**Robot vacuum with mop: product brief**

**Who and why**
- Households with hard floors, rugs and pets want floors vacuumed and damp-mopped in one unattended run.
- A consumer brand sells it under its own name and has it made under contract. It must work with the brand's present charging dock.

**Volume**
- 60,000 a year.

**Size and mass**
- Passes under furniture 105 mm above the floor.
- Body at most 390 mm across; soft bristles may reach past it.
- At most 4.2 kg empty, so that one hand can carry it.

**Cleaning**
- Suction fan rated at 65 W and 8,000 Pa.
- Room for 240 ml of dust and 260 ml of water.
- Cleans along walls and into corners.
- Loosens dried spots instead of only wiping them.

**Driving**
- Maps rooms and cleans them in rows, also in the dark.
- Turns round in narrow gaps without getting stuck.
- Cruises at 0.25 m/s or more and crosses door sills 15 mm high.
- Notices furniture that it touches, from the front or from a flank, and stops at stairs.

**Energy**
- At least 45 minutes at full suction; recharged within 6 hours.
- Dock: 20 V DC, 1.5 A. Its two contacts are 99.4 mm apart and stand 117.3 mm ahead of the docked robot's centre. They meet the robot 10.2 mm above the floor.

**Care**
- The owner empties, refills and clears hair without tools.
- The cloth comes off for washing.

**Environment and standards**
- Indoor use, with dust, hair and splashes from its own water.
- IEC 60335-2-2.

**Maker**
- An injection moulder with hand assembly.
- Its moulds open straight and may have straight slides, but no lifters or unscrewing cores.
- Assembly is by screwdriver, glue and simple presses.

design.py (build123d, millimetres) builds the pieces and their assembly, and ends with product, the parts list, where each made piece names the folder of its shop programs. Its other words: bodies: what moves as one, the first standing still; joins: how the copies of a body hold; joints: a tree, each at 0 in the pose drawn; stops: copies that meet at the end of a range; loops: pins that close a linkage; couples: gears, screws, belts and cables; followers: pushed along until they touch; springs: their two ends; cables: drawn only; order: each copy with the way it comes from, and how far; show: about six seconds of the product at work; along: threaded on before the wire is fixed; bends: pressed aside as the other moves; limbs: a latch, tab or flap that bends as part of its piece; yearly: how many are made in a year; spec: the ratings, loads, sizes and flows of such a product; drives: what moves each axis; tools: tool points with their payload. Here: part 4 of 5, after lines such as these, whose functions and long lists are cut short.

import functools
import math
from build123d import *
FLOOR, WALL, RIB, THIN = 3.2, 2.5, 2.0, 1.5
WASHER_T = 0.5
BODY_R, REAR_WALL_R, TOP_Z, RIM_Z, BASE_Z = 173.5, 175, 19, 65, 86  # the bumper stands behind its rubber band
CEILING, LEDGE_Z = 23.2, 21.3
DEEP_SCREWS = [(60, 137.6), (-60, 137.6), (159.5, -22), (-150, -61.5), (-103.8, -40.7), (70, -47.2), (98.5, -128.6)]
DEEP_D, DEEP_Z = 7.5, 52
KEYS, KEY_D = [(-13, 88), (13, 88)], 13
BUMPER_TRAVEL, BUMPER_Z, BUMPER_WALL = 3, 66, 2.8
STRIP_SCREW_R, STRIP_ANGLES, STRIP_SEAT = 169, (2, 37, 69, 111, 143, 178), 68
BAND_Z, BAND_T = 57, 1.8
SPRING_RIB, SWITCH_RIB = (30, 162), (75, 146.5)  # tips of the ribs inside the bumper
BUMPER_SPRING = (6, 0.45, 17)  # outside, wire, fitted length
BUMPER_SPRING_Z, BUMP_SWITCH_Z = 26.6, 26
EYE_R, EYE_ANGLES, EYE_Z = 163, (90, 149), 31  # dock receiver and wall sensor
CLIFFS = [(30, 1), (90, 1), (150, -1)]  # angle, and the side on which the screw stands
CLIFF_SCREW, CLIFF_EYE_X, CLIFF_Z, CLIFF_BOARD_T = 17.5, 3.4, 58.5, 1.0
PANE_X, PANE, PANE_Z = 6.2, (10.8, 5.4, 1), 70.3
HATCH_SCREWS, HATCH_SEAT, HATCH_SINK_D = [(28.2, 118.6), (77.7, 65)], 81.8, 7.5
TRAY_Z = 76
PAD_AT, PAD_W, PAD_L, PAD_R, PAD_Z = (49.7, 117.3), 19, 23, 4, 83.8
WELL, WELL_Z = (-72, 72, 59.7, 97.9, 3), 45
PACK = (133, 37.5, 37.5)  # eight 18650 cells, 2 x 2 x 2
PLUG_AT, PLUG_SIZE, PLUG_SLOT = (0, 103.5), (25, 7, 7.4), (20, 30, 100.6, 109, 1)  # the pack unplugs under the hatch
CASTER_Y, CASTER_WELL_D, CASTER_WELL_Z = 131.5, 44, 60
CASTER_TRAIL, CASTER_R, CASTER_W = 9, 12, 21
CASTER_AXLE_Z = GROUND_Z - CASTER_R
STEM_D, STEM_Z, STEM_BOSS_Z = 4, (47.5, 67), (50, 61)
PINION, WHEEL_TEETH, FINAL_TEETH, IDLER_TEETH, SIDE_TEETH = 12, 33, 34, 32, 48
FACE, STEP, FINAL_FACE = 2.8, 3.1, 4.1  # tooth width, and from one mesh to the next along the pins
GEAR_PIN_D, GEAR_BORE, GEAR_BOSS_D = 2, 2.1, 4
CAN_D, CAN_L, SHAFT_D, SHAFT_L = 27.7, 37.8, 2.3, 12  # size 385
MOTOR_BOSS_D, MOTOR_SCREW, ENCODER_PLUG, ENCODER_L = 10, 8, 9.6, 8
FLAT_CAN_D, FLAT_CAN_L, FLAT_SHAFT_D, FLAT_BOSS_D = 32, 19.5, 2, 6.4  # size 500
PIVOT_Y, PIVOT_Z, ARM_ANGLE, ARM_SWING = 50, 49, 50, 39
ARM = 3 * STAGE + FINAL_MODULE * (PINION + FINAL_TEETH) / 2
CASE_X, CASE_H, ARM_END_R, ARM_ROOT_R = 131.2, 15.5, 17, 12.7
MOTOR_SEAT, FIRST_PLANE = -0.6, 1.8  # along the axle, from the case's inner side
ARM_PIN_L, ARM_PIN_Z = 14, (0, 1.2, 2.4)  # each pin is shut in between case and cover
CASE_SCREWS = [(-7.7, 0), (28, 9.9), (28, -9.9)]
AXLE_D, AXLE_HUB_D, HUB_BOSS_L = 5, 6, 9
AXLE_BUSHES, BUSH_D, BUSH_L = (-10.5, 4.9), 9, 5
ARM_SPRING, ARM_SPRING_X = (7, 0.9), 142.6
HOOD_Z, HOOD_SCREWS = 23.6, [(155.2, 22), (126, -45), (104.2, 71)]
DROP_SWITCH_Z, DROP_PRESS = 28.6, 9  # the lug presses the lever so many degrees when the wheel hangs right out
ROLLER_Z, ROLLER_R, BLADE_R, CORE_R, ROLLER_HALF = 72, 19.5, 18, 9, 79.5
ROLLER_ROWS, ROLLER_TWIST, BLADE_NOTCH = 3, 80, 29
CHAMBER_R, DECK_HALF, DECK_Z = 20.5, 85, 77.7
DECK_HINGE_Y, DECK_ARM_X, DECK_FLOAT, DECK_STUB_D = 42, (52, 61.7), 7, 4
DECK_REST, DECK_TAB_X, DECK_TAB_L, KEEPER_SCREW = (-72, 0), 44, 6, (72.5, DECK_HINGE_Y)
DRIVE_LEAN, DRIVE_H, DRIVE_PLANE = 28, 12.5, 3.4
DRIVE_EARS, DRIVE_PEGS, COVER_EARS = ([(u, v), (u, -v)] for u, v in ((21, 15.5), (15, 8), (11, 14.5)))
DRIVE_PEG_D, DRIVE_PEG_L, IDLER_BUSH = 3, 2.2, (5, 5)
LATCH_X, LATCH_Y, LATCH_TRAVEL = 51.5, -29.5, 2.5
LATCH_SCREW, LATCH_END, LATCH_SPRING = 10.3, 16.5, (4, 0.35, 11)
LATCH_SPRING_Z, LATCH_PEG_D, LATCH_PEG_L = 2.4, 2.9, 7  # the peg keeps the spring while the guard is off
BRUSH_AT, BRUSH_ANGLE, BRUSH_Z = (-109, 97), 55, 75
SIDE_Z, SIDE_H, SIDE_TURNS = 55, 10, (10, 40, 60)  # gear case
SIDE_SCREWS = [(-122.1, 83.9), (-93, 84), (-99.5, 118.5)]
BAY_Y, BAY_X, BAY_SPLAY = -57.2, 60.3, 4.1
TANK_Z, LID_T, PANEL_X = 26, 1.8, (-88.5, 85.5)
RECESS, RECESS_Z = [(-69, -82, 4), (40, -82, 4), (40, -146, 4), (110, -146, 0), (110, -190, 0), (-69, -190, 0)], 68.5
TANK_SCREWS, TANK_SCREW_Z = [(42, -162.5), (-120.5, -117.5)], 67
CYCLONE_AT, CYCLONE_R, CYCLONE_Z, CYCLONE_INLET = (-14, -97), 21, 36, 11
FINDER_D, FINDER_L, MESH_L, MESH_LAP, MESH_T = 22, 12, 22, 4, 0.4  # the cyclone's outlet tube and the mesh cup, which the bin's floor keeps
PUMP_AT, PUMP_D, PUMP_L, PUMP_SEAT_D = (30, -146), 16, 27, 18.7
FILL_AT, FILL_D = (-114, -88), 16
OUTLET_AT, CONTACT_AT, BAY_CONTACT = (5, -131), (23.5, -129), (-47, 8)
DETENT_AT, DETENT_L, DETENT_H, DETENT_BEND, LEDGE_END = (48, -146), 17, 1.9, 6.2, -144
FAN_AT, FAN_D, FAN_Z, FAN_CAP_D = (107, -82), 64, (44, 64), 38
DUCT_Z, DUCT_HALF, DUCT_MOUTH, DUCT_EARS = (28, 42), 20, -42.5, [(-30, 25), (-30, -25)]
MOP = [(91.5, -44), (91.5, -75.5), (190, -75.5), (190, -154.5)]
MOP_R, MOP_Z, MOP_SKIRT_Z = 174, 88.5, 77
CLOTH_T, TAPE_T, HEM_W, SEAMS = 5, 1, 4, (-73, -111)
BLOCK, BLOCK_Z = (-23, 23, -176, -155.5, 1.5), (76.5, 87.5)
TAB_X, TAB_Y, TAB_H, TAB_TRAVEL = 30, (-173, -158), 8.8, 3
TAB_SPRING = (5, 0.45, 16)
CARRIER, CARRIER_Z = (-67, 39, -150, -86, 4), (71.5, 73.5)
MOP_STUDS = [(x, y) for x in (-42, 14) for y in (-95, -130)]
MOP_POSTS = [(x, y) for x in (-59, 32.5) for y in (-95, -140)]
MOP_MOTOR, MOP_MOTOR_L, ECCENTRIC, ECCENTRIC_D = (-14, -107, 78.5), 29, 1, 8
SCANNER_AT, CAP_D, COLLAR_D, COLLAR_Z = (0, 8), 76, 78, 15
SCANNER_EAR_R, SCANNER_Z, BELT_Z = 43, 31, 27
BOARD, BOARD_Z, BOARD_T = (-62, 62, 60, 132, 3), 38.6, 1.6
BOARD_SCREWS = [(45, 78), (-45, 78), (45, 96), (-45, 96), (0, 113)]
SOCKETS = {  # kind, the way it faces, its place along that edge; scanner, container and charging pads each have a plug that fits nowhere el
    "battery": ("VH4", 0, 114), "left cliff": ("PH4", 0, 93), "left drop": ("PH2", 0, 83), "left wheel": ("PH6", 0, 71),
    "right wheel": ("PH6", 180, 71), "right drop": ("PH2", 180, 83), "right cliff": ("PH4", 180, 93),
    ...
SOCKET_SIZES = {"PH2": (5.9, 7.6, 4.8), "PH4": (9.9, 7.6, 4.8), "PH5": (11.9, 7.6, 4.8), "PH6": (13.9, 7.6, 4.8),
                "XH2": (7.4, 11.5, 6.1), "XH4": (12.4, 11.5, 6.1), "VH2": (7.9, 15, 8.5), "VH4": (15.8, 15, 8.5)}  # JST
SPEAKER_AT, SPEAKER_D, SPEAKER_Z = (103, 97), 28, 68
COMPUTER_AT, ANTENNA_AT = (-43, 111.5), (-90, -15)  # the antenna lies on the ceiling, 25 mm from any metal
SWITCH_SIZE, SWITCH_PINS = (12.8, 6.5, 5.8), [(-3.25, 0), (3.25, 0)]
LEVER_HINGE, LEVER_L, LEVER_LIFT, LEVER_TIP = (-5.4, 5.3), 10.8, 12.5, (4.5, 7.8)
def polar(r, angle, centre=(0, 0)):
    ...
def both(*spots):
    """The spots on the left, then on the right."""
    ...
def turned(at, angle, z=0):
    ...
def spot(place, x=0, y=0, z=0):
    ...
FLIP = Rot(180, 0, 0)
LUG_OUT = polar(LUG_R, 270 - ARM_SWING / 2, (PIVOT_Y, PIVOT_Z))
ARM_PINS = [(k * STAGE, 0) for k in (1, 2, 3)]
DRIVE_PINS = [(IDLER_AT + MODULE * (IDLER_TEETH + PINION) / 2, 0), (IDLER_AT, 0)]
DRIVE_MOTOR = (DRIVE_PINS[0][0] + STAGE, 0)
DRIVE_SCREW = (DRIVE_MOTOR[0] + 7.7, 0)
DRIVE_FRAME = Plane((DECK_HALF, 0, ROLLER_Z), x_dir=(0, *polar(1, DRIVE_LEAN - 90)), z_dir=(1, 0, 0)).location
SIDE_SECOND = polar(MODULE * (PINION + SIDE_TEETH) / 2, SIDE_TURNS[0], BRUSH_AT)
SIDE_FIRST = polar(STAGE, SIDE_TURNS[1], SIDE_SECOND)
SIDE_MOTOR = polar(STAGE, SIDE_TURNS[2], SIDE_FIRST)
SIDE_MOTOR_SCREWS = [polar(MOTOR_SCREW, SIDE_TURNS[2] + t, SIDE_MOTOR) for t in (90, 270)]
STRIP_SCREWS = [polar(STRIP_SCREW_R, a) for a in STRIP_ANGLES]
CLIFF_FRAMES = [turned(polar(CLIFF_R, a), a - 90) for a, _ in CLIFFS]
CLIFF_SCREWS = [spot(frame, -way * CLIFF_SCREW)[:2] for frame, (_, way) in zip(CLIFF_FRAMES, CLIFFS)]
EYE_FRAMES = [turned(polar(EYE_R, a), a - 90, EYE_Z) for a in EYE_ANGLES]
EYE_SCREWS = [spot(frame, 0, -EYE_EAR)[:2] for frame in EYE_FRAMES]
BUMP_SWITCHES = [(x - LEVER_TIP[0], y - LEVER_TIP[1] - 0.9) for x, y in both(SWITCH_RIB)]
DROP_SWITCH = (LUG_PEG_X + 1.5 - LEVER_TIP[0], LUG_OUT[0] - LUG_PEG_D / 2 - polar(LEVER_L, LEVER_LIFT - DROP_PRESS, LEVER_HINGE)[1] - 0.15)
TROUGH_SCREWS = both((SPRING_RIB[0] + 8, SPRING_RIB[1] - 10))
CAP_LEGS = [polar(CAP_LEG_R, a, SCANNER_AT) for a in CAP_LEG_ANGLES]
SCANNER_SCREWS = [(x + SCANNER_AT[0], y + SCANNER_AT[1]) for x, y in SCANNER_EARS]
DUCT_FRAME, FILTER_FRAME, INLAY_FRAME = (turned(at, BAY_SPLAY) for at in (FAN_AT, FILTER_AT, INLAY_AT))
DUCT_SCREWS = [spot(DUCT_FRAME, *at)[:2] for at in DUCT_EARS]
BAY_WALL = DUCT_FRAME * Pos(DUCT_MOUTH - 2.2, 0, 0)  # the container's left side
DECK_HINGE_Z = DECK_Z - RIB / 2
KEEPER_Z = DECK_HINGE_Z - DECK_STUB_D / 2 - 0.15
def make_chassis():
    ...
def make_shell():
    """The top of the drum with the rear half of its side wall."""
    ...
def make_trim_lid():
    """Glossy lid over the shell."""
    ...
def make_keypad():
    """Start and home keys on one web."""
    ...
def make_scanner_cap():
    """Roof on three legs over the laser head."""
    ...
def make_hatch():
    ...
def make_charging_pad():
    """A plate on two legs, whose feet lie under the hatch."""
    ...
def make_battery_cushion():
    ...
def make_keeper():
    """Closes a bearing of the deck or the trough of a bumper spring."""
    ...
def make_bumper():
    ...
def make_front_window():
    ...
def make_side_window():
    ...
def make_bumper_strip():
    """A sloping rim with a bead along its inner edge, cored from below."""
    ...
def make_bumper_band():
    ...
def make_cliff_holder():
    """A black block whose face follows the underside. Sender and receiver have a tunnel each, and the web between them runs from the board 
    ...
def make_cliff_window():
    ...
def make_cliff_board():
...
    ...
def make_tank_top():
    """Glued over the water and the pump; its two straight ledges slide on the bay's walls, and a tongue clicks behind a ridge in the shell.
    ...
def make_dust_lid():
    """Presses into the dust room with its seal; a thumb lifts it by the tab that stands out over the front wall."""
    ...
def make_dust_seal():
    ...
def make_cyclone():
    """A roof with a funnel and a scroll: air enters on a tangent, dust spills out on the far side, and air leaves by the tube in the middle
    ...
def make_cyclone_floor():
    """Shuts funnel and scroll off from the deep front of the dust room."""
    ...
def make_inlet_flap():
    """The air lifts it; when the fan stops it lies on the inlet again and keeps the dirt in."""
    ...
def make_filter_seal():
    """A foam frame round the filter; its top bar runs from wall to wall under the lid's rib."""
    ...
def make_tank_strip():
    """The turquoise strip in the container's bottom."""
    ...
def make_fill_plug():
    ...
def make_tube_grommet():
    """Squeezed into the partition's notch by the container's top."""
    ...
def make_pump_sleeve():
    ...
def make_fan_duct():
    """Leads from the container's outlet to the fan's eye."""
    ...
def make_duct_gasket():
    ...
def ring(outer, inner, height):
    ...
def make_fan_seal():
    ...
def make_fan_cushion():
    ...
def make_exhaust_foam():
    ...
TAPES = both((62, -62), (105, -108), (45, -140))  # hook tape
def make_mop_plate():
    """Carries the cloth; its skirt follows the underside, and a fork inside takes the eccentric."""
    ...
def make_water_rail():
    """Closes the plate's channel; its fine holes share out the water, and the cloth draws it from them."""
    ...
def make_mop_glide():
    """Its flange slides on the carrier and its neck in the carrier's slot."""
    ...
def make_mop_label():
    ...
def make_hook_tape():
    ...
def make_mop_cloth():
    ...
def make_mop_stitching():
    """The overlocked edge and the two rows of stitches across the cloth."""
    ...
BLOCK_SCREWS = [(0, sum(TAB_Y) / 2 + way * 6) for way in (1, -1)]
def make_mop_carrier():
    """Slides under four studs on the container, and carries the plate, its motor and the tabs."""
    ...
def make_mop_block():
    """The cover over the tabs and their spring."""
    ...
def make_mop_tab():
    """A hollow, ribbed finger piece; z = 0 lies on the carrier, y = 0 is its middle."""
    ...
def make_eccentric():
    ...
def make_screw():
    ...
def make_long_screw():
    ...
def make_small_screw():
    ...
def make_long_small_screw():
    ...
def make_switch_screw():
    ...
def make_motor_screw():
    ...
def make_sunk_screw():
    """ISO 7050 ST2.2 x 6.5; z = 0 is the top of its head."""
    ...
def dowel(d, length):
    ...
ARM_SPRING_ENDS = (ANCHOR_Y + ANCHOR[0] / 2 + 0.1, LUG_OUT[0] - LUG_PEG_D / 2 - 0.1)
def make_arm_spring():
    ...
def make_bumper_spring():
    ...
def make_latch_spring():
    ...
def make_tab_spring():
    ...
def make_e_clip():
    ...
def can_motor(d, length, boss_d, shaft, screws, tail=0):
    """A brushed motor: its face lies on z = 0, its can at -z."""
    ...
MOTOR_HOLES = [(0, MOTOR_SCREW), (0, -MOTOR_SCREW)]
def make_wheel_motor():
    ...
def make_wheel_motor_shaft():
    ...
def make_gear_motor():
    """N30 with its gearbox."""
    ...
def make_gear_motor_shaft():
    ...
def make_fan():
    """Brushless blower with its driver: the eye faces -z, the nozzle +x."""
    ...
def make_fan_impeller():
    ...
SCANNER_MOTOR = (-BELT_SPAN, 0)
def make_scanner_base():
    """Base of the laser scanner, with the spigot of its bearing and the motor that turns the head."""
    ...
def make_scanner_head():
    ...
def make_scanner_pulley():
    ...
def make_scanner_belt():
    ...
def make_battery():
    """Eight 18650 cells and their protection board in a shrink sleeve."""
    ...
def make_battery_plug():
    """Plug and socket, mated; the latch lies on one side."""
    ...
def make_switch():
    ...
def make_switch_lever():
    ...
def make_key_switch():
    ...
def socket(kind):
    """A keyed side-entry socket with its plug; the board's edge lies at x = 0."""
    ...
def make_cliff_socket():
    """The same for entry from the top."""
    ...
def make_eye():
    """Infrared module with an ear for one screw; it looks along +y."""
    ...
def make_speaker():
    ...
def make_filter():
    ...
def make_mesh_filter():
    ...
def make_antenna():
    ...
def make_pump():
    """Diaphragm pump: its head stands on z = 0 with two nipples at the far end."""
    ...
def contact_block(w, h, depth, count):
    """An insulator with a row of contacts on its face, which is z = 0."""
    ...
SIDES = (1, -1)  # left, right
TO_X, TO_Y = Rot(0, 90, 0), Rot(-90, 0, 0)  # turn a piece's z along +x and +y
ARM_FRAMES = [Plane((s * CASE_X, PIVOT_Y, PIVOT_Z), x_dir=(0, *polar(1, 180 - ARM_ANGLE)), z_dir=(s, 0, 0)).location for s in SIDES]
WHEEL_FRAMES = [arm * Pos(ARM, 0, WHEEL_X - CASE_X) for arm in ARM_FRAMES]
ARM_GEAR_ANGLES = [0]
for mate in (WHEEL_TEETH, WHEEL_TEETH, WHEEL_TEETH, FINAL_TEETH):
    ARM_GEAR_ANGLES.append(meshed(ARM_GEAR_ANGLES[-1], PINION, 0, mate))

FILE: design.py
ARM_GEARS = [turned(at, ARM_GEAR_ANGLES[k + 1], FIRST_PLANE + k * STEP) for k, at in enumerate([*ARM_PINS, (ARM, 0)])]
ROLLER_FRAME = Pos(0, 0, ROLLER_Z) * Plane.YZ.location
BLADE_ANGLES, BRISTLE_ANGLES = ([start + 360 * k / ROLLER_ROWS for k in range(ROLLER_ROWS)] for start in (140, 80))
IDLER_ANGLE = meshed(0, WHEEL_TEETH, 0, IDLER_TEETH)
DRIVE_ANGLE = meshed(IDLER_ANGLE, IDLER_TEETH, 0, PINION)
SIDE_ANGLES = [BRUSH_ANGLE]
for count, toward in zip((SIDE_TEETH, WHEEL_TEETH, WHEEL_TEETH), SIDE_TURNS):
    SIDE_ANGLES.append(meshed(SIDE_ANGLES[-1], count, toward, PINION))
BRUSH_FRAME = turned(BRUSH_AT, BRUSH_ANGLE, BRUSH_Z)
SIDE_MOTOR_FRAME = turned(SIDE_MOTOR, SIDE_TURNS[2], SIDE_Z - RIB)
CASTER_AXLE = Pos(0, CASTER_Y - CASTER_TRAIL, CASTER_AXLE_Z) * TO_X
SWITCH_FRAMES = [*[Pos(*at, BUMP_SWITCH_Z) for at in BUMP_SWITCHES], Pos(*DROP_SWITCH, DROP_SWITCH_Z),
                 Pos(-DROP_SWITCH[0], DROP_SWITCH[1], DROP_SWITCH_Z + SWITCH_SIZE[2]) * Rot(0, 180, 0)]
LEVER_PRESS = (0, 0, DROP_PRESS, DROP_PRESS)
LEVER_FRAMES = [frame * turned(LEVER_HINGE, LEVER_LIFT - press) for frame, press in zip(SWITCH_FRAMES, LEVER_PRESS)]
SWITCH_SCREWS = [Pos(x - math.copysign(SWITCH_PINS[1][0], x), y, z + SWITCH_SIZE[2]) for spots, z in ((BUMP_SWITCHES, BUMP_SWITCH_Z), (both(DROP_SWITCH), DROP_SWITCH_Z)) for x, y in spots]
CLIFF_BOARDS = [frame * turned((0, 0), 90 + 90 * way, CLIFF_Z - CLIFF_BOARD_T) for frame, (_, way) in zip(CLIFF_FRAMES, CLIFFS)]
CLIFF_SOCKETS = [board * FLIP for board in CLIFF_BOARDS]
BOARD_FRAME, BOARD_TOP = Pos(0, 0, BOARD_Z) * Rot(0, 180, 0), BOARD_Z - BOARD_T
SOCKET_FRAMES = {name: turned({0: (BOARD[1], along), 90: (along, BOARD[3]), 180: (BOARD[0], along), 270: (along, BOARD[2])}[way], way, BOARD_TOP) * FLIP
                 for name, (_, way, along) in SOCKETS.items()}
SCANNER_FRAME = Pos(*SCANNER_AT, 0)
MOP_DRIVE = Pos(*MOP_MOTOR) * TO_Y
TAB_FRAMES = [turned((0, sum(TAB_Y) / 2), 90 - 90 * s, BLOCK_Z[0]) for s in SIDES]
LATCH_FRAMES = [turned((s * LATCH_X, LATCH_Y), 90 - 90 * s, DECK_Z) for s in SIDES]
BAY_CONTACTS = BAY_WALL * Pos(0, BAY_CONTACT[0], TANK_Z + BAY_CONTACT[1] / 2)
TROUGH_Z = BUMPER_SPRING_Z + BUMPER_SPRING[0] / 2 + 0.4
PACK_AT = (0, (WELL[2] + WELL[3]) / 2, WELL_Z)


def sockets(kind):
    return [frame for name, frame in SOCKET_FRAMES.items() if SOCKETS[name][0] == kind]


def placed(piece, places):
    return [place * piece for place in places]


def at_height(spots, z, turn=Location()):
    return [Pos(x, y, z) * turn for x, y in spots]


def in_arms(*places):
    return [arm * place for arm in ARM_FRAMES for place in places]


if __name__ == "__main__":
    screw, small_screw, sunk_screw, motor_screw = make_screw(), make_small_screw(), make_sunk_screw(), make_motor_screw()
    cluster_gear, motor_pinion, keeper, washer = make_cluster_gear(), make_motor_pinion(), make_keeper(), ring(7, 3.2, WASHER_T)
    assembly = Compound(children=[
        Location() * make_chassis(),  # Chassis-1
        Location() * make_shell(),  # Top shell-1
        *placed(screw, at_height(DEEP_SCREWS, DEEP_Z)),  # Shell screw
        Location() * make_trim_lid(),  # Trim lid-1
        Location() * make_keypad(),  # Keypad-1
        Location() * make_hatch(),  # Battery hatch-1
        *placed(screw, at_height(both(*HATCH_SCREWS), HATCH_SEAT)),  # Hatch screw
        *placed(make_charging_pad(), at_height(both(PAD_AT), PAD_Z)),  # Charging pad
        Pos(*PACK_AT) * make_battery(),  # Battery-1
        Pos(*PLUG_AT, TRAY_Z) * make_battery_plug(),  # Battery plug-1
        *placed(make_battery_cushion(), at_height(both((35, PACK_AT[1])), WELL_Z + PACK[2])),  # Battery cushion
        BOARD_FRAME * make_main_board(),  # Main board-1
        *placed(small_screw, at_height(BOARD_SCREWS, BOARD_TOP, FLIP)),  # Board screw
        *placed(make_key_switch(), at_height(KEYS, BOARD_TOP, FLIP)),  # Key switch
        *placed(socket("PH2"), sockets("PH2")),  # Socket PH2
        *placed(socket("PH4"), sockets("PH4")),  # Socket PH4
        *placed(socket("PH5"), sockets("PH5")),  # Socket PH5
        *placed(socket("PH6"), sockets("PH6")),  # Socket PH6
        *placed(socket("XH2"), sockets("XH2")),  # Socket XH2
        *placed(socket("XH4"), sockets("XH4")),  # Socket XH4
        *placed(socket("VH2"), sockets("VH2")),  # Socket VH2
        *placed(socket("VH4"), sockets("VH4")),  # Socket VH4
        Pos(*SPEAKER_AT, SPEAKER_Z) * make_speaker(),  # Speaker-1
        Pos(*ANTENNA_AT, CEILING) * make_antenna(),  # Antenna-1
        *placed(make_cliff_holder(), CLIFF_FRAMES),  # Cliff holder
        *placed(make_cliff_window(), [frame * place for frame in CLIFF_FRAMES for place in at_height(both((PANE_X, 0)), PANE_Z)]),  # Cliff window
        *placed(make_cliff_board(), CLIFF_BOARDS),  # Cliff board
        *placed(make_cliff_socket(), CLIFF_SOCKETS),  # Cliff socket
        *placed(small_screw, at_height(CLIFF_SCREWS, CLIFF_Z - CLIFF_BOARD_T, FLIP)),  # Cliff screw
        *placed(make_eye(), EYE_FRAMES),  # Infrared sensor
        *placed(small_screw, at_height(EYE_SCREWS, EYE_Z + THIN)),  # Sensor screw
        *placed(make_switch(), SWITCH_FRAMES),  # Microswitch
        *placed(make_switch_lever(), LEVER_FRAMES),  # Microswitch lever
        *placed(make_switch_screw(), SWITCH_SCREWS),  # Switch screw
        Location() * make_bumper(),  # Bumper-1
        Location() * make_bumper_strip(),  # Bumper strip-1
        Location() * make_bumper_band(),  # Bumper band-1
        Location() * make_front_window(),  # Front window-1
        Location() * make_side_window(),  # Side window-1
        *placed(small_screw, at_height(STRIP_SCREWS, STRIP_SEAT)),  # Strip screw
        *placed(make_bumper_spring(), at_height(both((SPRING_RIB[0], SPRING_RIB[1] - BUMPER_SPRING[2])), BUMPER_SPRING_Z, TO_Y)),  # Bumper spring
        *placed(keeper, [turned(at, 180 * (at[0] > 0), z) for spots, z in ((TROUGH_SCREWS, TROUGH_Z), (both(KEEPER_SCREW), KEEPER_Z - RIB)) for at in spots]),  # Keeper
        *placed(screw, at_height(both(KEEPER_SCREW), KEEPER_Z - RIB, FLIP)),  # Keeper screw
        *placed(small_screw, at_height(TROUGH_SCREWS, TROUGH_Z + RIB)),  # Trough screw
        Pos(0, CASTER_Y, 0) * make_caster_body(),  # Caster body-1
        CASTER_AXLE * make_caster_roller(),  # Caster roller-1
        CASTER_AXLE * Pos(0, 0, -13) * dowel(3, 26),  # Caster pin-1
        Pos(0, CASTER_Y, STEM_Z[0]) * make_caster_stem(),  # Caster stem-1
        Pos(0, CASTER_Y, STEM_Z[0] + CLIP_GROOVE[1] + 0.02) * make_e_clip(),  # Caster clip-1
        Location() * make_left_wheel_housing(),  # Left wheel housing-1
        Location() * make_right_wheel_housing(),  # Right wheel housing-1
        *placed(screw, at_height(both(*HOOD_SCREWS), PIVOT_Z - WALL, FLIP)),  # Housing screw
        *placed(make_arm_spring(), at_height(both((ARM_SPRING_X, ARM_SPRING_ENDS[0])), LUG_OUT[1], TO_Y)),  # Arm spring
        *placed(make_arm_case(), ARM_FRAMES),  # Arm case
        ARM_FRAMES[0] * make_left_arm_cover(),  # Left arm cover-1
        ARM_FRAMES[1] * make_right_arm_cover(),  # Right arm cover-1
        *placed(sunk_screw, in_arms(*at_height(CASE_SCREWS, CASE_H + THIN))),  # Arm screw
        *placed(make_wheel_motor(), in_arms(Pos(0, 0, MOTOR_SEAT))),  # Wheel motor
        *placed(make_wheel_motor_shaft(), in_arms(Pos(0, 0, MOTOR_SEAT))),  # Wheel motor shaft
        *placed(motor_screw, in_arms(*at_height(MOTOR_HOLES, THIN))),  # Wheel motor screw
        *placed(motor_pinion, in_arms(Pos(0, 0, FIRST_PLANE - 0.3))),  # Motor pinion
        *placed(dowel(GEAR_PIN_D, ARM_PIN_L), in_arms(*[Pos(*at, z) for at, z in zip(ARM_PINS, ARM_PIN_Z)])),  # Arm gear pin
        *placed(cluster_gear, in_arms(ARM_GEARS[0])),  # Cluster gear
        *placed(make_second_gear(), in_arms(ARM_GEARS[1])),  # Second gear
        *placed(make_third_gear(), in_arms(ARM_GEARS[2])),  # Third gear
        *placed(make_axle_gear(), in_arms(ARM_GEARS[3])),  # Axle gear
        *placed(ring(BUSH_D, AXLE_D, BUSH_L), in_arms(*[Pos(ARM, 0, z) for z in AXLE_BUSHES])),  # Axle bush
        *placed(make_axle(), [frame * Rot(0, 0, ARM_GEAR_ANGLES[-1]) for frame in WHEEL_FRAMES]),  # Axle
        *placed(make_e_clip(), [frame * turned((0, 0), 180, AXLE_GROOVE + 0.02) for frame in WHEEL_FRAMES]),  # Axle clip
        *placed(make_wheel_hub(), WHEEL_FRAMES),  # Wheel hub
        *placed(make_tyre(), WHEEL_FRAMES),  # Tyre
        Location() * make_deck(),  # Brush deck-1
        Location() * make_suction_duct(),  # Suction duct-1
        Location() * make_guard(),  # Brush guard-1
        Location() * make_scraper(),  # Scraper-1
        *placed(make_guard_latch(), LATCH_FRAMES),  # Guard latch
        *placed(make_latch_spring(), [frame * Pos(LATCH_END, 0, LATCH_SPRING_Z) * TO_X for frame in LATCH_FRAMES]),  # Latch spring
        *placed(washer, [frame * Pos(LATCH_SCREW, 0, 2.2) for frame in LATCH_FRAMES]),  # Latch washer
        *placed(small_screw, [frame * Pos(LATCH_SCREW, 0, 2.2 + WASHER_T) for frame in LATCH_FRAMES]),  # Latch screw
        DRIVE_FRAME * make_roller_gear_case(),  # Roller gear case-1
        DRIVE_FRAME * make_roller_gear_cover(),  # Roller gear cover-1
        *placed(sunk_screw, [DRIVE_FRAME * place for place in at_height([*COVER_EARS, DRIVE_SCREW], DRIVE_H + THIN)]),  # Roller cover screw
        *placed(make_long_small_screw(), [DRIVE_FRAME * place for place in at_height(DRIVE_EARS, WALL)]),  # Roller case screw
        DRIVE_FRAME * Pos(*DRIVE_MOTOR, 0) * can_motor(CAN_D, CAN_L, MOTOR_BOSS_D, SHAFT_D, MOTOR_HOLES),  # Roller motor-1
        DRIVE_FRAME * Pos(*DRIVE_MOTOR, -2.9) * dowel(SHAFT_D, SHAFT_L + 2.9),  # Roller motor shaft-1
        *placed(motor_screw, [DRIVE_FRAME * Pos(*DRIVE_MOTOR, 0) * place for place in at_height(MOTOR_HOLES, RIB)]),  # Roller motor screw
        DRIVE_FRAME * turned(DRIVE_MOTOR, meshed(DRIVE_ANGLE, WHEEL_TEETH, 0, PINION), DRIVE_PLANE - 0.5) * motor_pinion,  # Motor pinion-3

        DRIVE_FRAME * turned(DRIVE_PINS[0], DRIVE_ANGLE, DRIVE_PLANE) * cluster_gear,  # Cluster gear-3
        DRIVE_FRAME * turned(DRIVE_PINS[1], IDLER_ANGLE, DRIVE_PLANE + STEP) * make_idler_gear(),  # Idler gear-1
        DRIVE_FRAME * Pos(*DRIVE_PINS[1], DRIVE_PLANE + STEP) * ring(IDLER_BUSH[0], GEAR_PIN_D + 0.04, IDLER_BUSH[1]),  # Idler bush-1
        DRIVE_FRAME * make_socket_gear(),  # Socket gear-1
        *placed(dowel(GEAR_PIN_D, 12), [DRIVE_FRAME * place for place in at_height(DRIVE_PINS, 1)] + at_height((SIDE_FIRST, SIDE_SECOND), SIDE_Z - 1)),  # Gear pin
        DRIVE_FRAME * Pos(0, 0, 0.5) * ring(19, 12.96, 5),  # Roller bearing outer ring-1
        DRIVE_FRAME * Pos(0, 0, 0.5) * ring(12.9, 10, 5),  # Roller bearing inner ring-1
        ROLLER_FRAME * Rot(0, 0, BLADE_ANGLES[0]) * make_roller_core(),  # Roller core-1
        *placed(make_roller_blade(), [ROLLER_FRAME * Rot(0, 0, angle) for angle in BLADE_ANGLES]),  # Roller blade
        *placed(make_bristle_row(), [ROLLER_FRAME * Rot(0, 0, angle) for angle in BRISTLE_ANGLES]),  # Bristle row
        DRIVE_FRAME * Pos(0, 0, ROLLER_HALF - DECK_HALF) * make_roller_drive_end(),  # Roller drive end-1
        ROLLER_FRAME * FLIP * Pos(0, 0, ROLLER_HALF) * make_roller_idle_end(),  # Roller idle end-1
        ROLLER_FRAME * FLIP * Pos(0, 0, ROLLER_HALF - 2) * dowel(3, 14),  # Roller pin-1
        *placed(make_felt_seal(), [ROLLER_FRAME * turn * Pos(0, 0, ROLLER_HALF + THIN) for turn in (Location(), FLIP)]),  # Felt seal
        ROLLER_FRAME * FLIP * Pos(0, 0, DECK_HALF + 0.1) * make_roller_cap(),  # Roller cap-1
        ROLLER_FRAME * FLIP * Pos(0, 0, DECK_HALF + 0.1) * ring(6, 3.04, 6),  # Roller bush-1
        Location() * make_side_gear_case(),  # Side gear case-1
        Location() * make_side_gear_cover(),  # Side gear cover-1
        *placed(make_long_screw(), at_height(SIDE_SCREWS, SIDE_Z - RIB, FLIP)),  # Side drive screw
        SIDE_MOTOR_FRAME * can_motor(FLAT_CAN_D, FLAT_CAN_L, FLAT_BOSS_D, FLAT_SHAFT_D, MOTOR_HOLES),  # Side motor-1
        SIDE_MOTOR_FRAME * Pos(0, 0, -2.9) * dowel(FLAT_SHAFT_D, 10.9),  # Side motor shaft-1
        *placed(motor_screw, at_height(SIDE_MOTOR_SCREWS, SIDE_Z)),  # Side motor screw
        turned(SIDE_MOTOR, SIDE_ANGLES[3], SIDE_Z + 0.1) * make_side_pinion(),  # Side pinion-1
        turned(SIDE_FIRST, SIDE_ANGLES[2], SIDE_Z + 0.4) * cluster_gear,  # Cluster gear-4
        turned(SIDE_SECOND, SIDE_ANGLES[1], SIDE_Z + 0.4 + STEP) * cluster_gear,  # Cluster gear-5
        turned(BRUSH_AT, BRUSH_ANGLE) * make_side_gear(),  # Side gear-1
        Pos(*BRUSH_AT, SIDE_Z + SIDE_H + 0.5) * ring(10, 6, 6),  # Side bush-1
        BRUSH_FRAME * make_side_brush(),  # Side brush-1
        BRUSH_FRAME * make_side_brush_hub(),  # Side brush hub-1
        *placed(make_tuft(), [BRUSH_FRAME * frame for frame in TUFT_FRAMES]),  # Tuft
        Pos(*FAN_AT, 0) * make_fan(),  # Fan-1
        Pos(*FAN_AT, 0) * make_fan_impeller(),  # Fan impeller-1
        Pos(*FAN_AT, FAN_Z[1]) * make_fan_cushion(),  # Fan cushion-1
        Pos(*FAN_AT, DUCT_Z[1]) * make_fan_seal(),  # Fan seal-1
        DUCT_FRAME * make_fan_duct(),  # Fan duct-1
        *placed(screw, at_height(DUCT_SCREWS, DUCT_Z[1])),  # Duct screw
        DUCT_FRAME * Pos(DUCT_MOUTH - 3, 0, sum(DUCT_Z) / 2) * Plane.YZ.location * make_duct_gasket(),  # Duct gasket-1
        Location() * make_exhaust_foam(),  # Exhaust foam-1
        SCANNER_FRAME * make_scanner_cap(),  # Scanner cap-1
        *placed(screw, at_height(CAP_LEGS, COLLAR_Z + RIB)),  # Cap screw
        SCANNER_FRAME * make_scanner_base(),  # Scanner base-1
        SCANNER_FRAME * make_scanner_head(),  # Scanner head-1
        SCANNER_FRAME * Pos(*SCANNER_MOTOR, 0) * make_scanner_pulley(),  # Scanner pulley-1
        SCANNER_FRAME * make_scanner_belt(),  # Scanner belt-1
        SCANNER_FRAME * Pos(0, 0, SCANNER_Z - 8.5) * ring(23.8, 20, 7),  # Scanner bearing inner ring-1
        SCANNER_FRAME * Pos(0, 0, SCANNER_Z - 8.5) * ring(32, 23.86, 7),  # Scanner bearing outer ring-1
        *placed(screw, at_height(SCANNER_SCREWS, SCANNER_Z + RIB)),  # Scanner screw
        Location() * make_tank(),  # Tank-1
        Location() * make_tank_panel(),  # Tank panel-1
        Location() * make_tank_top(),  # Tank top-1
        *placed(sunk_screw, at_height(TANK_SCREWS, TANK_SCREW_Z)),  # Tank screw
        Location() * make_dust_lid(),  # Dust lid-1
        Location() * make_dust_seal(),  # Dust seal-1
        Location() * make_cyclone(),  # Cyclone-1
        Location() * make_cyclone_floor(),  # Cyclone floor-1
        Location() * make_inlet_flap(),  # Inlet flap-1
        Pos(*CYCLONE_AT, CYCLONE_Z + FINDER_L - MESH_LAP) * make_mesh_filter(),  # Mesh filter-1
        FILTER_FRAME * make_filter(),  # Filter-1
        FILTER_FRAME * make_filter_seal(),  # Filter seal-1
        Location() * make_tank_strip(),  # Tank strip-1
        Pos(*INLAY_SCREW_AT, BASE_Z) * sunk_screw,  # Inlay screw-1
        Pos(*FILL_AT, TANK_Z - LID_T) * make_fill_plug(),  # Fill plug-1
        Pos(*PUMP_AT, RECESS_Z - RIB) * FLIP * make_pump(),  # Pump-1
        Pos(*PUMP_AT, RECESS_Z - 10) * make_pump_sleeve(),  # Pump sleeve-1
        Pos(*GROMMET_AT) * TO_X * make_tube_grommet(),  # Tube grommet-1
        BAY_CONTACTS * TO_X * contact_block(8, 12, 4, 4),  # Tank contacts-1
        BAY_CONTACTS * Rot(0, -90, 0) * Pos(0.5, 0, 0) * contact_block(8, 12.2, 4, 4),  # Bay contacts-1
        *placed(contact_block(5, 8, 5, 2), [Pos(*CONTACT_AT, CARRIER_Z[0]) * turn for turn in (Location(), FLIP)]),  # Mop contacts
        *placed(small_screw, at_height(MOP_STUDS, CARRIER_Z[1] + 0.2 + WASHER_T)),  # Mop screw
        *placed(make_long_small_screw(), at_height(MOP_POSTS, CARRIER_Z[0] - 0.1 - WASHER_T, FLIP)),  # Glide screw
        *placed(make_mop_glide(), at_height(MOP_POSTS, CARRIER_Z[1] + 0.1)),  # Mop glide
        *placed(washer, at_height(MOP_STUDS, CARRIER_Z[1] + 0.2) + at_height(MOP_POSTS, CARRIER_Z[0] - 0.1, FLIP)),  # Mop washer
        Location() * make_mop_carrier(),  # Mop carrier-1
        Location() * make_mop_block(),  # Mop block-1
        *placed(small_screw, at_height(BLOCK_SCREWS, BLOCK_Z[0] - RIB, FLIP)),  # Block screw
        *placed(make_mop_tab(), TAB_FRAMES),  # Mop tab
        TAB_FRAMES[0] * Pos(-TAB_SPRING[2] / 2, 0, TAB_H / 2) * TO_X * make_tab_spring(),  # Tab spring-1
        MOP_DRIVE * make_gear_motor(),  # Mop motor-1
        MOP_DRIVE * make_gear_motor_shaft(),  # Mop motor shaft-1
        MOP_DRIVE * Pos(0, 0, 2) * make_eccentric(),  # Eccentric-1
        Location() * make_mop_plate(),  # Mop plate-1
        Location() * make_water_rail(),  # Water rail-1
        *placed(make_hook_tape(), at_height(TAPES, MOP_Z)),  # Hook tape
        Pos(0, 0, MOP_Z + TAPE_T) * make_mop_cloth(),  # Mop cloth-1
        Pos(0, 0, MOP_Z + TAPE_T) * make_mop_stitching(),  # Mop stitching-1
        Pos(MOP[0][0] - 0.2, MOP[0][1] - 13, MOP_Z + TAPE_T + CLOTH_T / 2) * make_mop_label(),  # Mop label-1
    ])


# ---------------------------------------------------------------- the product

BLACK, TURQUOISE, GREY, WHITE, RUBBER = "#232325 plastic", "#00b0c7 plastic", "#7b7c7e plastic", "white plastic", "#2b2b2d rubber"
MADE = {
    ("PC-ABS", BLACK): ["Chassis", "Top shell", "Battery hatch", "Bumper", "Bumper strip", "Left wheel housing", "Right wheel housing", "Brush deck", "Fan duct", "Scanner cap"],
    ("ABS", BLACK): ["Cliff holder", "Side brush hub", "Water rail", "Wheel hub", "Roller core", "Roller drive end", "Roller idle end", "Tank panel", "Mop plate", "Mop carrier", "Mop block"],
    ("PC", BLACK): ["Trim lid"],
    ("PA6-GF30", BLACK): ["Arm case", "Left arm cover", "Right arm cover", "Roller gear case", "Roller gear cover", "Side gear case", "Side gear cover"],
    ("ABS", TURQUOISE): ["Brush guard", "Tank strip", "Cyclone", "Cyclone floor"],
    ("PC", "#2e2c33 plastic"): ["Tank", "Tank top", "Dust lid"],  # smoked
    ("PC", "#6c6e72 plastic"): ["Cliff window"],  # clear to infrared
    ("PC", "#18181c plastic"): ["Front window", "Side window"],
    ("acetal (POM)", BLACK): ["Caster body", "Guard latch", "Keeper", "Roller cap", "Mop glide"],
    ("PA6", BLACK): ["Caster roller"],
    ("acetal (POM)", GREY): ["Mop tab"],
    ("acetal (POM)", WHITE): ["Cluster gear", "Socket gear", "Eccentric"],
    ("PA6-GF30", WHITE): ["Second gear", "Third gear", "Axle gear"],
    ("PA6", WHITE): ["Motor pinion", "Side pinion", "Idler gear", "Side gear"],
    ("TPE", RUBBER): ["Tyre", "Side brush"],
    ("rubber NBR", RUBBER): ["Bumper band", "Roller blade", "Fan cushion", "Inlet flap"],
    ("rubber NBR", "#4a4a4c rubber"): ["Scraper"],
    ("silicone", "grey rubber"): ["Suction duct", "Keypad", "Dust seal", "Fill plug", "Pump sleeve", "Tube grommet"],
    ("foam", "dark grey foam"): ["Battery cushion", "Fan seal", "Duct gasket", "Exhaust foam", "Filter seal"],
    ("felt", "grey felt"): ["Felt seal"],
    ("fabric", "#a4a4a4 fabric"): ["Mop cloth"],
    ("brass C260", "nickel"): ["Charging pad"],
    ("free-cutting steel 11SMnPb30", "zinc steel"): ["Axle"],
    ("cold-heading steel C10C", "zinc steel"): ["Caster stem"],
    ("spring steel", "steel"): ["Arm spring", "Bumper spring", "Latch spring"],
    ("stainless steel 304", "stainless steel"): ["Tab spring"],
    ("FR4", "green"): ["Main board", "Cliff board"],
}
STANDARD = {
    "TAPPING 2.9x9.5": ["Shell screw", "Hatch screw", "Keeper screw", "Housing screw", "Duct screw", "Scanner screw", "Cap screw"],
    "TAPPING 2.9x13": ["Side drive screw"], "TAPPING 2.2x9.5": ["Roller case screw", "Glide screw"],
    "TAPPING 2.2x6.5": ["Board screw", "Cliff screw", "Sensor screw", "Strip screw", "Trough screw", "Latch screw", "Mop screw", "Block screw"],
    "ISO7045 M2.5x5": ["Wheel motor screw", "Roller motor screw", "Side motor screw"],  # with a locking patch
    "ISO7089 M3": ["Mop washer", "Latch washer"], "DIN6799 3.2": ["Caster clip", "Axle clip"],
    "ISO2338 2x14": ["Arm gear pin"], "ISO2338 2x12": ["Gear pin"], "ISO2338 3x26": ["Caster pin"], "ISO2338 3x14": ["Roller pin"],
    "BEARING 6800": ["Roller bearing inner ring", "Roller bearing outer ring"],
}


def unit(name, material, finish, grams, **more):
    return {"bought": name, "material": material, "finish": finish, "grams": grams, **more}


def motor(name, piece, grams, shaft_grams, tapped=True):
    threads = [{"male": False, "d": 2.5, "pitch": 0.45, "from": [x, y, 0], "to": [x, y, -4]} for x, y in MOTOR_HOLES * tapped]
    return {piece: unit(name, "steel", "zinc steel", grams, threads=threads), piece + " shaft": unit(name, "steel", "steel", shaft_grams)}


SCANNER = "360 degree laser scanner 5 V 1.5 W with size 300 motor, inductive supply and optical link"
FAN = "brushless suction fan motor 14.4 V 65 W 8000 Pa with driver and two ball bearings"
SWITCH = "hinge-lever microswitch 13 x 6, 1 A 30 V, which switches 6.6 to 7.4 from its holes"
BRONZE = ("sintered bronze SINT-A50, oil-soaked", "bronze, brass-coloured")
SUNK = unit("countersunk tapping screw ISO 7050 ST2.2 x 6.5", "steel", "blackened steel", 0.15, threads=[{"male": True, "d": 2.2, "pitch": -0.8, "from": [0, 0, -0.8], "to": [0, 0, -6.5]}])
pieces = {
    **{name: {"folder": name.lower().replace(" ", "_"), "material": material, "finish": finish} for (material, finish), names in MADE.items() for name in names},
    **{name: {"bought": size} for size, names in STANDARD.items() for name in names},
    **{name: SUNK for name in ("Arm screw", "Roller cover screw", "Tank screw", "Inlay screw")},
    "Switch screw": unit("thread-forming pan screw for plastics 1.8 x 10", "steel", "zinc steel", 0.2, threads=[{"male": True, "d": 1.8, "pitch": -0.8, "from": [0, 0, 0], "to": [0, 0, -10]}]),
    **motor("brushed DC motor RS-385, 14.4 V, 9500 rpm, with knurled shaft and magnetic encoder", "Wheel motor", 82, 3),
    **motor("brushed DC motor RS-385, 14.4 V, 9500 rpm, with knurled shaft", "Roller motor", 78, 0.5),
    **motor("flat brushed DC motor 500, 12 V, 5600 rpm, with knurled shaft", "Side motor", 45, 0.3),
    **motor("sealed gear motor, size N30, 12 V, 30:1, 750 rpm, 0.014 N m at 620 rpm", "Mop motor", 13, 0.6, False),
    "Fan": unit(FAN, "PBT-GF30", "#dcdcd6 plastic", 190), "Fan impeller": unit(FAN, "PBT-GF30", "grey plastic", 25),
    "Scanner base": unit(SCANNER, "ABS", BLACK, 80), "Scanner head": unit(SCANNER, "ABS", BLACK, 65), "Scanner pulley": unit(SCANNER, "acetal (POM)", WHITE, 1),
    "Scanner bearing inner ring": unit(SCANNER, "steel", "steel", 6), "Scanner bearing outer ring": unit(SCANNER, "steel", "steel", 13),
    "Scanner belt": unit("round drive belt 1.5 mm, endless, 190 long", "polyurethane", "black rubber", 0.4, flexible=True),
    "Battery": unit("lithium-ion pack 4S2P 18650, 14.4 V 6400 mAh, with protection board and thermistor", "steel", "blue plastic", 420),
    "Battery plug": unit("Micro-Fit 3.0 wire-to-wire plug with socket, 4 pins, 8.5 A", "PA6", "black plastic", 1.6),
    "Pump": unit("diaphragm water pump 12 V 1.2 W, 30 ml/min", "PP", WHITE, 18),
    "Filter": unit("pleated HEPA filter H11, 50 x 43 x 8, in a card frame", "paper", "white", 9),
    "Mesh filter": unit("stainless mesh filter cup 22 x 22, 0.4 mm mesh", "stainless steel 304", "stainless steel", 1),
    "Antenna": unit("self-adhesive foil antenna for Wi-Fi, 30 x 8, with a U.FL lead", "PET", "black plastic", 0.8),
    "Speaker": unit("mylar voice speaker 28 mm, 8 ohm, 1 W", "zinc steel", "zinc steel", 5.5),
    "Infrared sensor": unit("infrared sender and receiver module 3.3 V", "PC", BLACK, 2),
    "Microswitch": unit(SWITCH, "pbt", "black plastic", 0.5), "Microswitch lever": unit(SWITCH, "stainless steel 301", "stainless steel", 0.1),
    "Key switch": unit("SMD key switch PTS645, 7 mm high, 12 V 50 mA", "PA6", "black plastic", 0.3),
    **{f"Socket {kind}": unit(f"JST {kind[:2]} side-entry socket with plug, {kind[2]} pins", "PA6", "#e8e0c8 plastic", 0.25 * int(kind[2])) for kind in SOCKET_SIZES},
    "Cliff socket": unit("JST PH top-entry socket with plug, 4 pins", "PA6", "#e8e0c8 plastic", 0.4),
    "Bay contacts": unit("spring-pin connector plug, 4 pins, 1 A", "PBT-GF30", BLACK, 1), "Tank contacts": unit("spring-pin connector socket, 4 pads, 1 A", "PBT-GF30", BLACK, 1),
    "Mop contacts": unit("spring-pin connector, 2 pins, 1 A", "PBT-GF30", BLACK, 0.4),
    "Axle bush": unit("sintered bronze bush 5 x 9 x 5", *BRONZE, 1.5), "Side bush": unit("sintered bronze bush 6 x 10 x 6", *BRONZE, 2), "Roller bush": unit("sintered bronze bush 3 x 6 x 6", *BRONZE, 0.8),
    "Idler bush": unit("sintered bronze bush 2 x 5 x 5", *BRONZE, 0.5),
    "Tuft": unit("tuft of nylon bristles 0.2 x 52", "PA6", "#9a9a9a plastic", 0.5, flexible=True),
    "Bristle row": unit("strip brush with nylon tufts, on a pegged foot", "PA6", "#1c1c1c plastic", 3, flexible=True),
    "Hook tape": unit("self-adhesive hook tape 16 mm", "fabric", "black fabric", 0.3),
    "Mop stitching": unit("polyester overlock thread", "fabric", "#b2b2b2 fabric", 3),
    "Mop label": unit("woven care label 12 mm", "fabric", "white fabric", 0.05),
}
for name in ("Hatch screw", "Strip screw", "Shell screw"):
    pieces[name]["finish"] = "blackened steel"
for name in ("Mop screw", "Glide screw", "Mop washer", "Block screw"):  # they get wet
    pieces[name] |= {"material": "stainless steel 304", "finish": "stainless steel"}


def each(name, *numbers):
    """Copies by their numbers, or the first so many."""
    return [f"{name}-{k}" for k in (numbers if len(numbers) != 1 else range(1, numbers[0] + 1))]


def one(*names):
    return [f"{name}-1" for name in names]


def share(name, k, count):
    """The copies of a piece that belong to the left (1) or the right (2) wheel."""
    return [f"{name}-{(k - 1) * count + n + 1}" for n in range(count)]


X, Y, Z = (1, 0, 0), (0, 1, 0), (0, 0, 1)
back = lambda way: tuple(-v for v in way)
bodies, joints, joins, couples, stops, springs, followers, drives = {"chassis": one("Chassis")}, [], [], [], [], [], [], []


def joint(name, kind, on, copies, at, axis, span=None, **more):
    bodies[name] = copies
    joints.append({"name": name, "type": kind, "on": on, "moves": name, "at": list(at), "axis": list(axis), **({"range": list(span)} if span else {}), **more})


def train(output, on, axis, gear, count, stages):
    """Spur stages from an output back to its motor: name, copies, place, teeth toward the output, teeth toward the motor."""
    for name, copies, at, inner, outer in stages:
        joint(name, "hinge", on, copies, at, axis)
        couples.append({"follows": name, "drive": output, "ratio": -count / inner, "between": [copies[0], gear]})
        output, gear, count = name, copies[0], outer


def join(kind, first, *others):
    joins.extend([other, first, kind] for other in others)


def put(copies, way=None, travel=40, **more):
    return {"put": [copies] if isinstance(copies, str) else copies, **({"from": list(way), "travel": travel} if way else {}), **more}


def group(name, *steps):
    return {"group": name, "steps": list(steps)}


UP, DOWN = Z, back(Z)  # from the underside, and from the top of the robot
order = []

for k, (side, s, arm) in enumerate(zip(("left", "right"), SIDES, ARM_FRAMES), 1):
    case, cover, housing, out = f"Arm case-{k}", f"{side.title()} arm cover-1", f"{side.title()} wheel housing-1", (s, 0, 0)
    drive, shaft, axle, clip, hub, tyre = (f"{n}-{k}" for n in ("Wheel motor", "Wheel motor shaft", "Axle", "Axle clip", "Wheel hub", "Tyre"))
    pinion_, first, second, third, last = (f"{n}-{k}" for n in ("Motor pinion", "Cluster gear", "Second gear", "Third gear", "Axle gear"))
    pins, bushes = share("Arm gear pin", k, 3), share("Axle bush", k, 2)
    joint(f"{side} arm", "hinge", "chassis", [case, cover, drive, *pins, *bushes, *share("Arm screw", k, 3), *share("Wheel motor screw", k, 2)], spot(arm), X, (0, ARM_SWING))
    joint(f"{side} wheel", "hinge", f"{side} arm", [hub, tyre, axle, clip, last], spot(arm, ARM), X)
    train(f"{side} wheel", f"{side} arm", X, last, FINAL_TEETH, [
        (f"{side} third gear", [third], spot(arm, *ARM_PINS[2]), PINION, WHEEL_TEETH), (f"{side} second gear", [second], spot(arm, *ARM_PINS[1]), PINION, WHEEL_TEETH),
        (f"{side} first gear", [first], spot(arm, *ARM_PINS[0]), PINION, WHEEL_TEETH), (f"{side} rotor", [pinion_, shaft], spot(arm), PINION, 0)])
    drives.append({"joint": f"{side} wheel", "by": [drive, shaft], "rated": 0.33, "peak": 0.6, "speed": 490})
    join("press", case, *pins, *bushes)
    join("press", cover, *pins)
    join("press", axle, hub, last)
    join("press", hub, tyre)
    join("press", shaft, pinion_)
    stops += [{"joint": f"{side} arm", "at": 0, "between": [case, "Chassis-1"]}, {"joint": f"{side} arm", "at": ARM_SWING, "between": [case, housing]}]
    springs.append({"copy": f"Arm spring-{k}", "from": ["chassis", [s * ARM_SPRING_X, ARM_SPRING_ENDS[0], LUG_OUT[1]]],
                    "to": [f"{side} arm", [s * ARM_SPRING_X, ARM_SPRING_ENDS[1], LUG_OUT[1]]]})
    order += [
        group(f"{side} wheel", put(hub), put(tyre, back(out)), put(axle, back(out), 50)),
        group(f"{side} arm", put(case), put(bushes[0], back(out)), put([bushes[1], *pins], out), put([drive, shaft], back(out), 70), put(share("Wheel motor screw", k, 2), out),
              *[put(gear, out) for gear in (pinion_, first, second, third)], put(f"@{side} wheel", back(out), 90),
              put(clip, path=[[0, *polar(6, 180 - ARM_ANGLE)], [s * 40, 0, 0]]), put(last, out), put(cover, out), put(share("Arm screw", k, 3), out)),
        group(f"{side} housing", put(housing), put([f"Microswitch-{k + 2}", f"Microswitch lever-{k + 2}"], UP), put(f"Switch screw-{k + 2}", UP)),
    ]

# Switches: two behind the bumper, and one at each wheel arm
for k, (name, pusher) in enumerate((("left bump", "Bumper-1"), ("right bump", "Bumper-1"), ("left drop", "Left arm cover-1"), ("right drop", "Right arm cover-1")), 1):
    frame, press = SWITCH_FRAMES[k - 1], LEVER_PRESS[k - 1]
    joint(f"{name} lever", "hinge", "chassis", [f"Microswitch lever-{k}"], spot(frame, *LEVER_HINGE, SWITCH_SIZE[2] / 2), back(frame.z_axis.direction), (-press, 12 - press))
    followers.append({"joint": f"{name} lever", "between": [f"Microswitch lever-{k}", pusher], "toward": -1})

# Caster
joint("caster swivel", "hinge", "chassis", one("Caster body", "Caster stem", "Caster pin", "Caster clip"), (0, CASTER_Y, STEM_BOSS_Z[1]), Z)
joint("caster roller", "hinge", "caster swivel", one("Caster roller"), spot(CASTER_AXLE), X)
join("press", "Caster body-1", "Caster stem-1")
join("snap", "Caster body-1", "Caster pin-1")
order.append(group("caster", put("Caster body-1"), put("Caster stem-1", UP), group("caster roller", put("Caster roller-1"), put("Caster pin-1", X)), put("@caster roller", UP)))

# Brush deck and roller: 7.6:1
joint("deck", "hinge", "chassis", [*one("Brush deck", "Suction duct", "Brush guard", "Scraper", "Roller gear case", "Roller gear cover", "Roller motor", "Roller bearing outer ring", "Roller cap", "Roller bush"),
                                   *each("Roller cover screw", 3), *each("Roller case screw", 2), *each("Roller motor screw", 2), *each("Gear pin", 2), *each("Latch screw", 2), *each("Latch washer", 2), *each("Latch spring", 2)],
      (0, DECK_HINGE_Y, DECK_HINGE_Z), back(X), (0, DECK_FLOAT), holds_by="load")  # it sinks by its weight, and the floor lifts it
joint("roller", "hinge", "deck", [*one("Roller core", "Roller drive end", "Roller idle end", "Roller pin", "Socket gear", "Roller bearing inner ring"),
                                  *each("Roller blade", 3), *each("Bristle row", 3), *each("Felt seal", 2)], (0, 0, ROLLER_Z), X)
train("roller", "deck", X, "Socket gear-1", WHEEL_TEETH, [
    ("roller idler", one("Idler gear", "Idler bush"), spot(DRIVE_FRAME, *DRIVE_PINS[1]), IDLER_TEETH, IDLER_TEETH), ("roller first gear", ["Cluster gear-3"], spot(DRIVE_FRAME, *DRIVE_PINS[0]), PINION, WHEEL_TEETH),
    ("roller rotor", ["Motor pinion-3", "Roller motor shaft-1"], spot(DRIVE_FRAME, *DRIVE_MOTOR), PINION, 0)])
drives.append({"joint": "roller", "by": one("Roller motor", "Roller motor shaft"), "rated": 0.05, "peak": 0.13, "speed": 7200})
stops += [{"joint": "deck", "at": 0, "between": one("Brush deck", "Top shell")}, {"joint": "deck", "at": DECK_FLOAT, "between": one("Brush deck", "Chassis")}]
for k, (side, s, frame) in enumerate(zip(("left", "right"), SIDES, LATCH_FRAMES), 1):
    joint(f"{side} latch", "slide", "deck", [f"Guard latch-{k}"], spot(frame), (s, 0, 0), (0, LATCH_TRAVEL))
    stops += [{"joint": f"{side} latch", "at": at, "between": [f"Guard latch-{k}", "Brush deck-1"]} for at in (0, LATCH_TRAVEL)]
    springs.append({"copy": f"Latch spring-{k}", "from": [f"{side} latch", spot(frame, LATCH_END, 0, LATCH_SPRING_Z)], "to": ["deck", spot(frame, LATCH_END + LATCH_SPRING[2], 0, LATCH_SPRING_Z)]})
join("press", "Roller gear case-1", *each("Gear pin", 2), "Roller bearing outer ring-1")
join("press", "Roller gear cover-1", *each("Gear pin", 2))
join("press", "Socket gear-1", "Roller bearing inner ring-1")
join("press", "Idler gear-1", "Idler bush-1")
join("press", "Roller motor shaft-1", "Motor pinion-3")
join("glue", "Roller core-1", *one("Roller drive end", "Roller idle end"), *each("Roller blade", 3), *each("Bristle row", 3))
join("press", "Roller idle end-1", "Roller pin-1")
join("press", "Roller cap-1", "Roller bush-1")
join("glue", "Roller drive end-1", "Felt seal-1")
join("glue", "Roller idle end-1", "Felt seal-2")
join("press", "Brush deck-1", "Suction duct-1")  # its far end stays in the bay's wall while its folds follow the deck
join("glue", "Brush guard-1", "Scraper-1")
join("snap", "Brush deck-1", "Brush guard-1")
order += [
    group("roller cap", put("Roller cap-1"), put("Roller bush-1", X)),
    group("roller", put("Roller core-1"), *[put(f"{name}-{k}", (0, *polar(1, angle))) for name, angles in (("Roller blade", BLADE_ANGLES), ("Bristle row", BRISTLE_ANGLES)) for k, angle in enumerate(angles, 1)],
          put("Roller drive end-1", X), put("Felt seal-1", X), *[put(copy, back(X)) for copy in ("Roller idle end-1", "Roller pin-1", "Felt seal-2", "@roller cap")]),
    group("idler", put("Idler gear-1"), put("Idler bush-1", X)),
    group("roller drive", put("Roller gear case-1"), put(one("Roller bearing outer ring", "Roller bearing inner ring"), back(X)), put(one("Roller motor", "Roller motor shaft"), back(X), 60),
          put(each("Roller motor screw", 2) + each("Gear pin", 2), X), *[put(gear, X) for gear in ("Motor pinion-3", "Cluster gear-3", "@idler", "Socket gear-1", "Roller gear cover-1")],
          put(each("Roller cover screw", 3), X)),
    *[group(f"{side} latch", put(f"Guard latch-{k}"), put(f"Latch spring-{k}", (s, 0, 0))) for k, (side, s) in enumerate(zip(("left", "right"), SIDES), 1)],
    group("deck", put("Brush deck-1"), put("@roller drive", X, 70), put(each("Roller case screw", 2), X), put("Suction duct-1", back(Y)), put("@left latch", UP), put("@right latch", UP),
          put(each("Latch washer", 2), UP), put(each("Latch screw", 2), UP)),
    group("guard", put("Brush guard-1"), put("Scraper-1", UP)),
]

# Side brush: 30.3:1
joint("side brush", "hinge", "chassis", [*one("Side brush", "Side brush hub", "Side gear"), *each("Tuft", 3)], (*BRUSH_AT, BRUSH_Z), Z)
train("side brush", "chassis", Z, "Side gear-1", SIDE_TEETH, [
    ("side second gear", ["Cluster gear-5"], (*SIDE_SECOND, SIDE_Z), PINION, WHEEL_TEETH), ("side first gear", ["Cluster gear-4"], (*SIDE_FIRST, SIDE_Z), PINION, WHEEL_TEETH),
    ("side rotor", one("Side pinion", "Side motor shaft"), (*SIDE_MOTOR, SIDE_Z), PINION, 0)])
drives.append({"joint": "side brush", "by": one("Side motor", "Side motor shaft"), "rated": 0.03, "peak": 0.15, "speed": 1000})
join("press", "Side gear case-1", *each("Gear pin", 3, 4), "Side bush-1")
join("press", "Side gear cover-1", *each("Gear pin", 3, 4))
join("press", "Side motor shaft-1", "Side pinion-1")
join("overmould", "Side brush-1", "Side brush hub-1", *each("Tuft", 3))
join("snap", "Side gear-1", "Side brush hub-1")
order += [
    group("side cover", put("Side gear cover-1"), put(one("Side motor", "Side motor shaft"), DOWN), put([*each("Side motor screw", 2), "Side pinion-1"], UP)),
    group("side drive", put("Side gear case-1"), put(["Side bush-1", *each("Gear pin", 3, 4)], DOWN), *[put(copy, DOWN) for copy in ("Side gear-1", "Cluster gear-5", "Cluster gear-4", "@side cover")]),
    group("side brush", put("Side brush-1"), put("Side brush hub-1", UP), *[put(f"Tuft-{k}", (BRUSH_FRAME * frame).z_axis.direction, 20) for k, frame in enumerate(TUFT_FRAMES, 1)]),
]

# Fan and scanner
joint("fan", "hinge", "chassis", one("Fan impeller"), (*FAN_AT, FAN_Z[1]), Z)
joint("scanner", "hinge", "chassis", one("Scanner head", "Scanner bearing outer ring"), (*SCANNER_AT, BELT_Z), Z)
joint("scanner rotor", "hinge", "chassis", one("Scanner pulley"), spot(SCANNER_FRAME, *SCANNER_MOTOR, BELT_Z), Z)
couples.append({"follows": "scanner rotor", "drive": "scanner", "between": one("Scanner pulley", "Scanner head"), "belt": "Scanner belt-1"})
drives += [{"joint": "fan", "by": one("Fan", "Fan impeller"), "rated": 0.015, "peak": 0.025, "speed": 180000},
           {"joint": "scanner", "by": one("Scanner base", "Scanner pulley"), "rated": 0.002, "peak": 0.01, "speed": 1980}]
join("glue", "Fan duct-1", "Fan seal-1", "Duct gasket-1")
join("glue", "Fan-1", "Fan cushion-1")

joint("bumper", "slide", "chassis", [*one("Bumper", "Bumper strip", "Bumper band", "Front window", "Side window"), *each("Strip screw", 6)], (0, BODY_R, BAND_Z), back(Y), (0, BUMPER_TRAVEL))
stops += [{"joint": "bumper", "at": at, "between": one("Bumper", "Top shell")} for at in (0, BUMPER_TRAVEL)]
springs += [{"copy": f"Bumper spring-{k}", "from": ["chassis", [x, y - BUMPER_SPRING[2], BUMPER_SPRING_Z]], "to": ["bumper", [x, y, BUMPER_SPRING_Z]]} for k, (x, y) in enumerate(both(SPRING_RIB), 1)]
join("glue", "Bumper-1", *one("Bumper band", "Front window", "Side window"))

# Container and mop
joint("tank", "slide", "chassis", [*one("Tank", "Tank panel", "Tank top", "Dust lid", "Dust seal", "Cyclone", "Cyclone floor", "Inlet flap", "Mesh filter", "Filter", "Filter seal", "Tank strip", "Inlay screw", "Fill plug"),
                                   *one("Pump", "Pump sleeve", "Tube grommet", "Tank contacts", "Mop contacts"),
                                   *each("Tank screw", 2), *each("Mop screw", 4), *each("Mop washer", 4)], (0, BAY_Y, TANK_Z), back(Y), (0, 130),
      comes_out=True, after={"detent": DETENT_BEND}, holds_by=one("Tank top", "Top shell"))
joint("mop", "slide", "tank", [*one("Mop carrier", "Mop block", "Mop motor", "Tab spring"), *each("Block screw", 2), "Mop contacts-2"], (0, CARRIER[3], CARRIER_Z[0]), back(Y), (0, 140),
      comes_out=True, after={"left tab": TAB_TRAVEL, "right tab": TAB_TRAVEL}, holds_by=["Mop tab-1", "Tank-1"])
for k, (side, s, frame) in enumerate(zip(("left", "right"), SIDES, TAB_FRAMES), 1):
    joint(f"{side} tab", "slide", "mop", [f"Mop tab-{k}"], spot(frame, TAB_X), (-s, 0, 0), (0, TAB_TRAVEL))
    stops += [{"joint": f"{side} tab", "at": at, "between": [f"Mop tab-{k}", "Mop carrier-1"]} for at in (0, TAB_TRAVEL)]
springs.append({"copy": "Tab spring-1", **{end: [f"{side} tab", spot(frame, TAB_SPRING[2] / 2, 0, TAB_H / 2)] for end, side, frame in zip(("to", "from"), ("left", "right"), TAB_FRAMES)}})
joint("mop drive", "hinge", "mop", one("Eccentric", "Mop motor shaft"), MOP_MOTOR, Y)
joint("mop plate", "slide", "mop", [*one("Mop plate", "Water rail", "Mop cloth", "Mop stitching", "Mop label"), *each("Hook tape", 6), *each("Mop glide", 4), *each("Glide screw", 4), *each("Mop washer", 5, 6, 7, 8)],
      (*MOP_MOTOR[:2], CARRIER_Z[1]), X, (-ECCENTRIC, ECCENTRIC))
drives.append({"joint": "mop drive", "by": one("Mop motor", "Mop motor shaft"), "rated": 0.014, "peak": 0.04, "speed": 3700})
join("glue", "Tank-1", "Tank top-1")  # along every wall
join("glue", "Tank-1", "Tank panel-1", "Tank contacts-1", "Mop contacts-1")
join("press", "Tank-1", "Pump sleeve-1", "Tube grommet-1", "Dust seal-1")
join("press", "Pump-1", "Pump sleeve-1")
join("glue", "Filter-1", "Filter seal-1")
join("glue", "Cyclone-1", "Cyclone floor-1", "Inlet flap-1")
join("press", "Cyclone-1", "Mesh filter-1")
join("press", "Dust lid-1", "Dust seal-1")
join("press", "Tank top-1", "Fill plug-1")
join("glue", "Mop carrier-1", "Mop motor-1", "Mop contacts-2")
join("press", "Mop motor shaft-1", "Eccentric-1")
join("glue", "Mop plate-1", *each("Hook tape", 6))
join("glue", "Mop plate-1", "Water rail-1")  # all round the channel
join("sew", "Mop stitching-1", "Mop cloth-1", "Mop label-1")
join("sew", "Mop cloth-1", *each("Hook tape", 6))  # hook and loop: the cloth peels off for washing

# Boards, sensors and covers
SOCKET_COPIES = [f"Socket {kind}-{k + 1}" for kind in SOCKET_SIZES for k in range(len(sockets(kind)))]
join("solder", "Main board-1", *SOCKET_COPIES, *each("Key switch", 2))
joins += [[f"Cliff socket-{k}", f"Cliff board-{k}", "solder"] for k in (1, 2, 3)]
joins += [[pane, f"Cliff holder-{k}", "glue"] for k in (1, 2, 3) for pane in share("Cliff window", k, 2)]
join("press", "Top shell-1", "Keypad-1")
join("glue", "Top shell-1", "Trim lid-1", "Exhaust foam-1", "Antenna-1")
join("glue", "Chassis-1", "Speaker-1", "Bay contacts-1")
join("glue", "Battery-1", *each("Battery cushion", 2))

order += [
    group("board", put("Main board-1"), put(SOCKET_COPIES + each("Key switch", 2), DOWN)),
    *[group(f"cliff {k}", put(f"Cliff board-{k}"), put(f"Cliff socket-{k}", DOWN)) for k in (1, 2, 3)],
    *[group(f"holder {k}", put(f"Cliff holder-{k}"), put(share("Cliff window", k, 2), UP)) for k in (1, 2, 3)],
    group("fan", put(one("Fan", "Fan impeller")), put("Fan cushion-1", UP)),
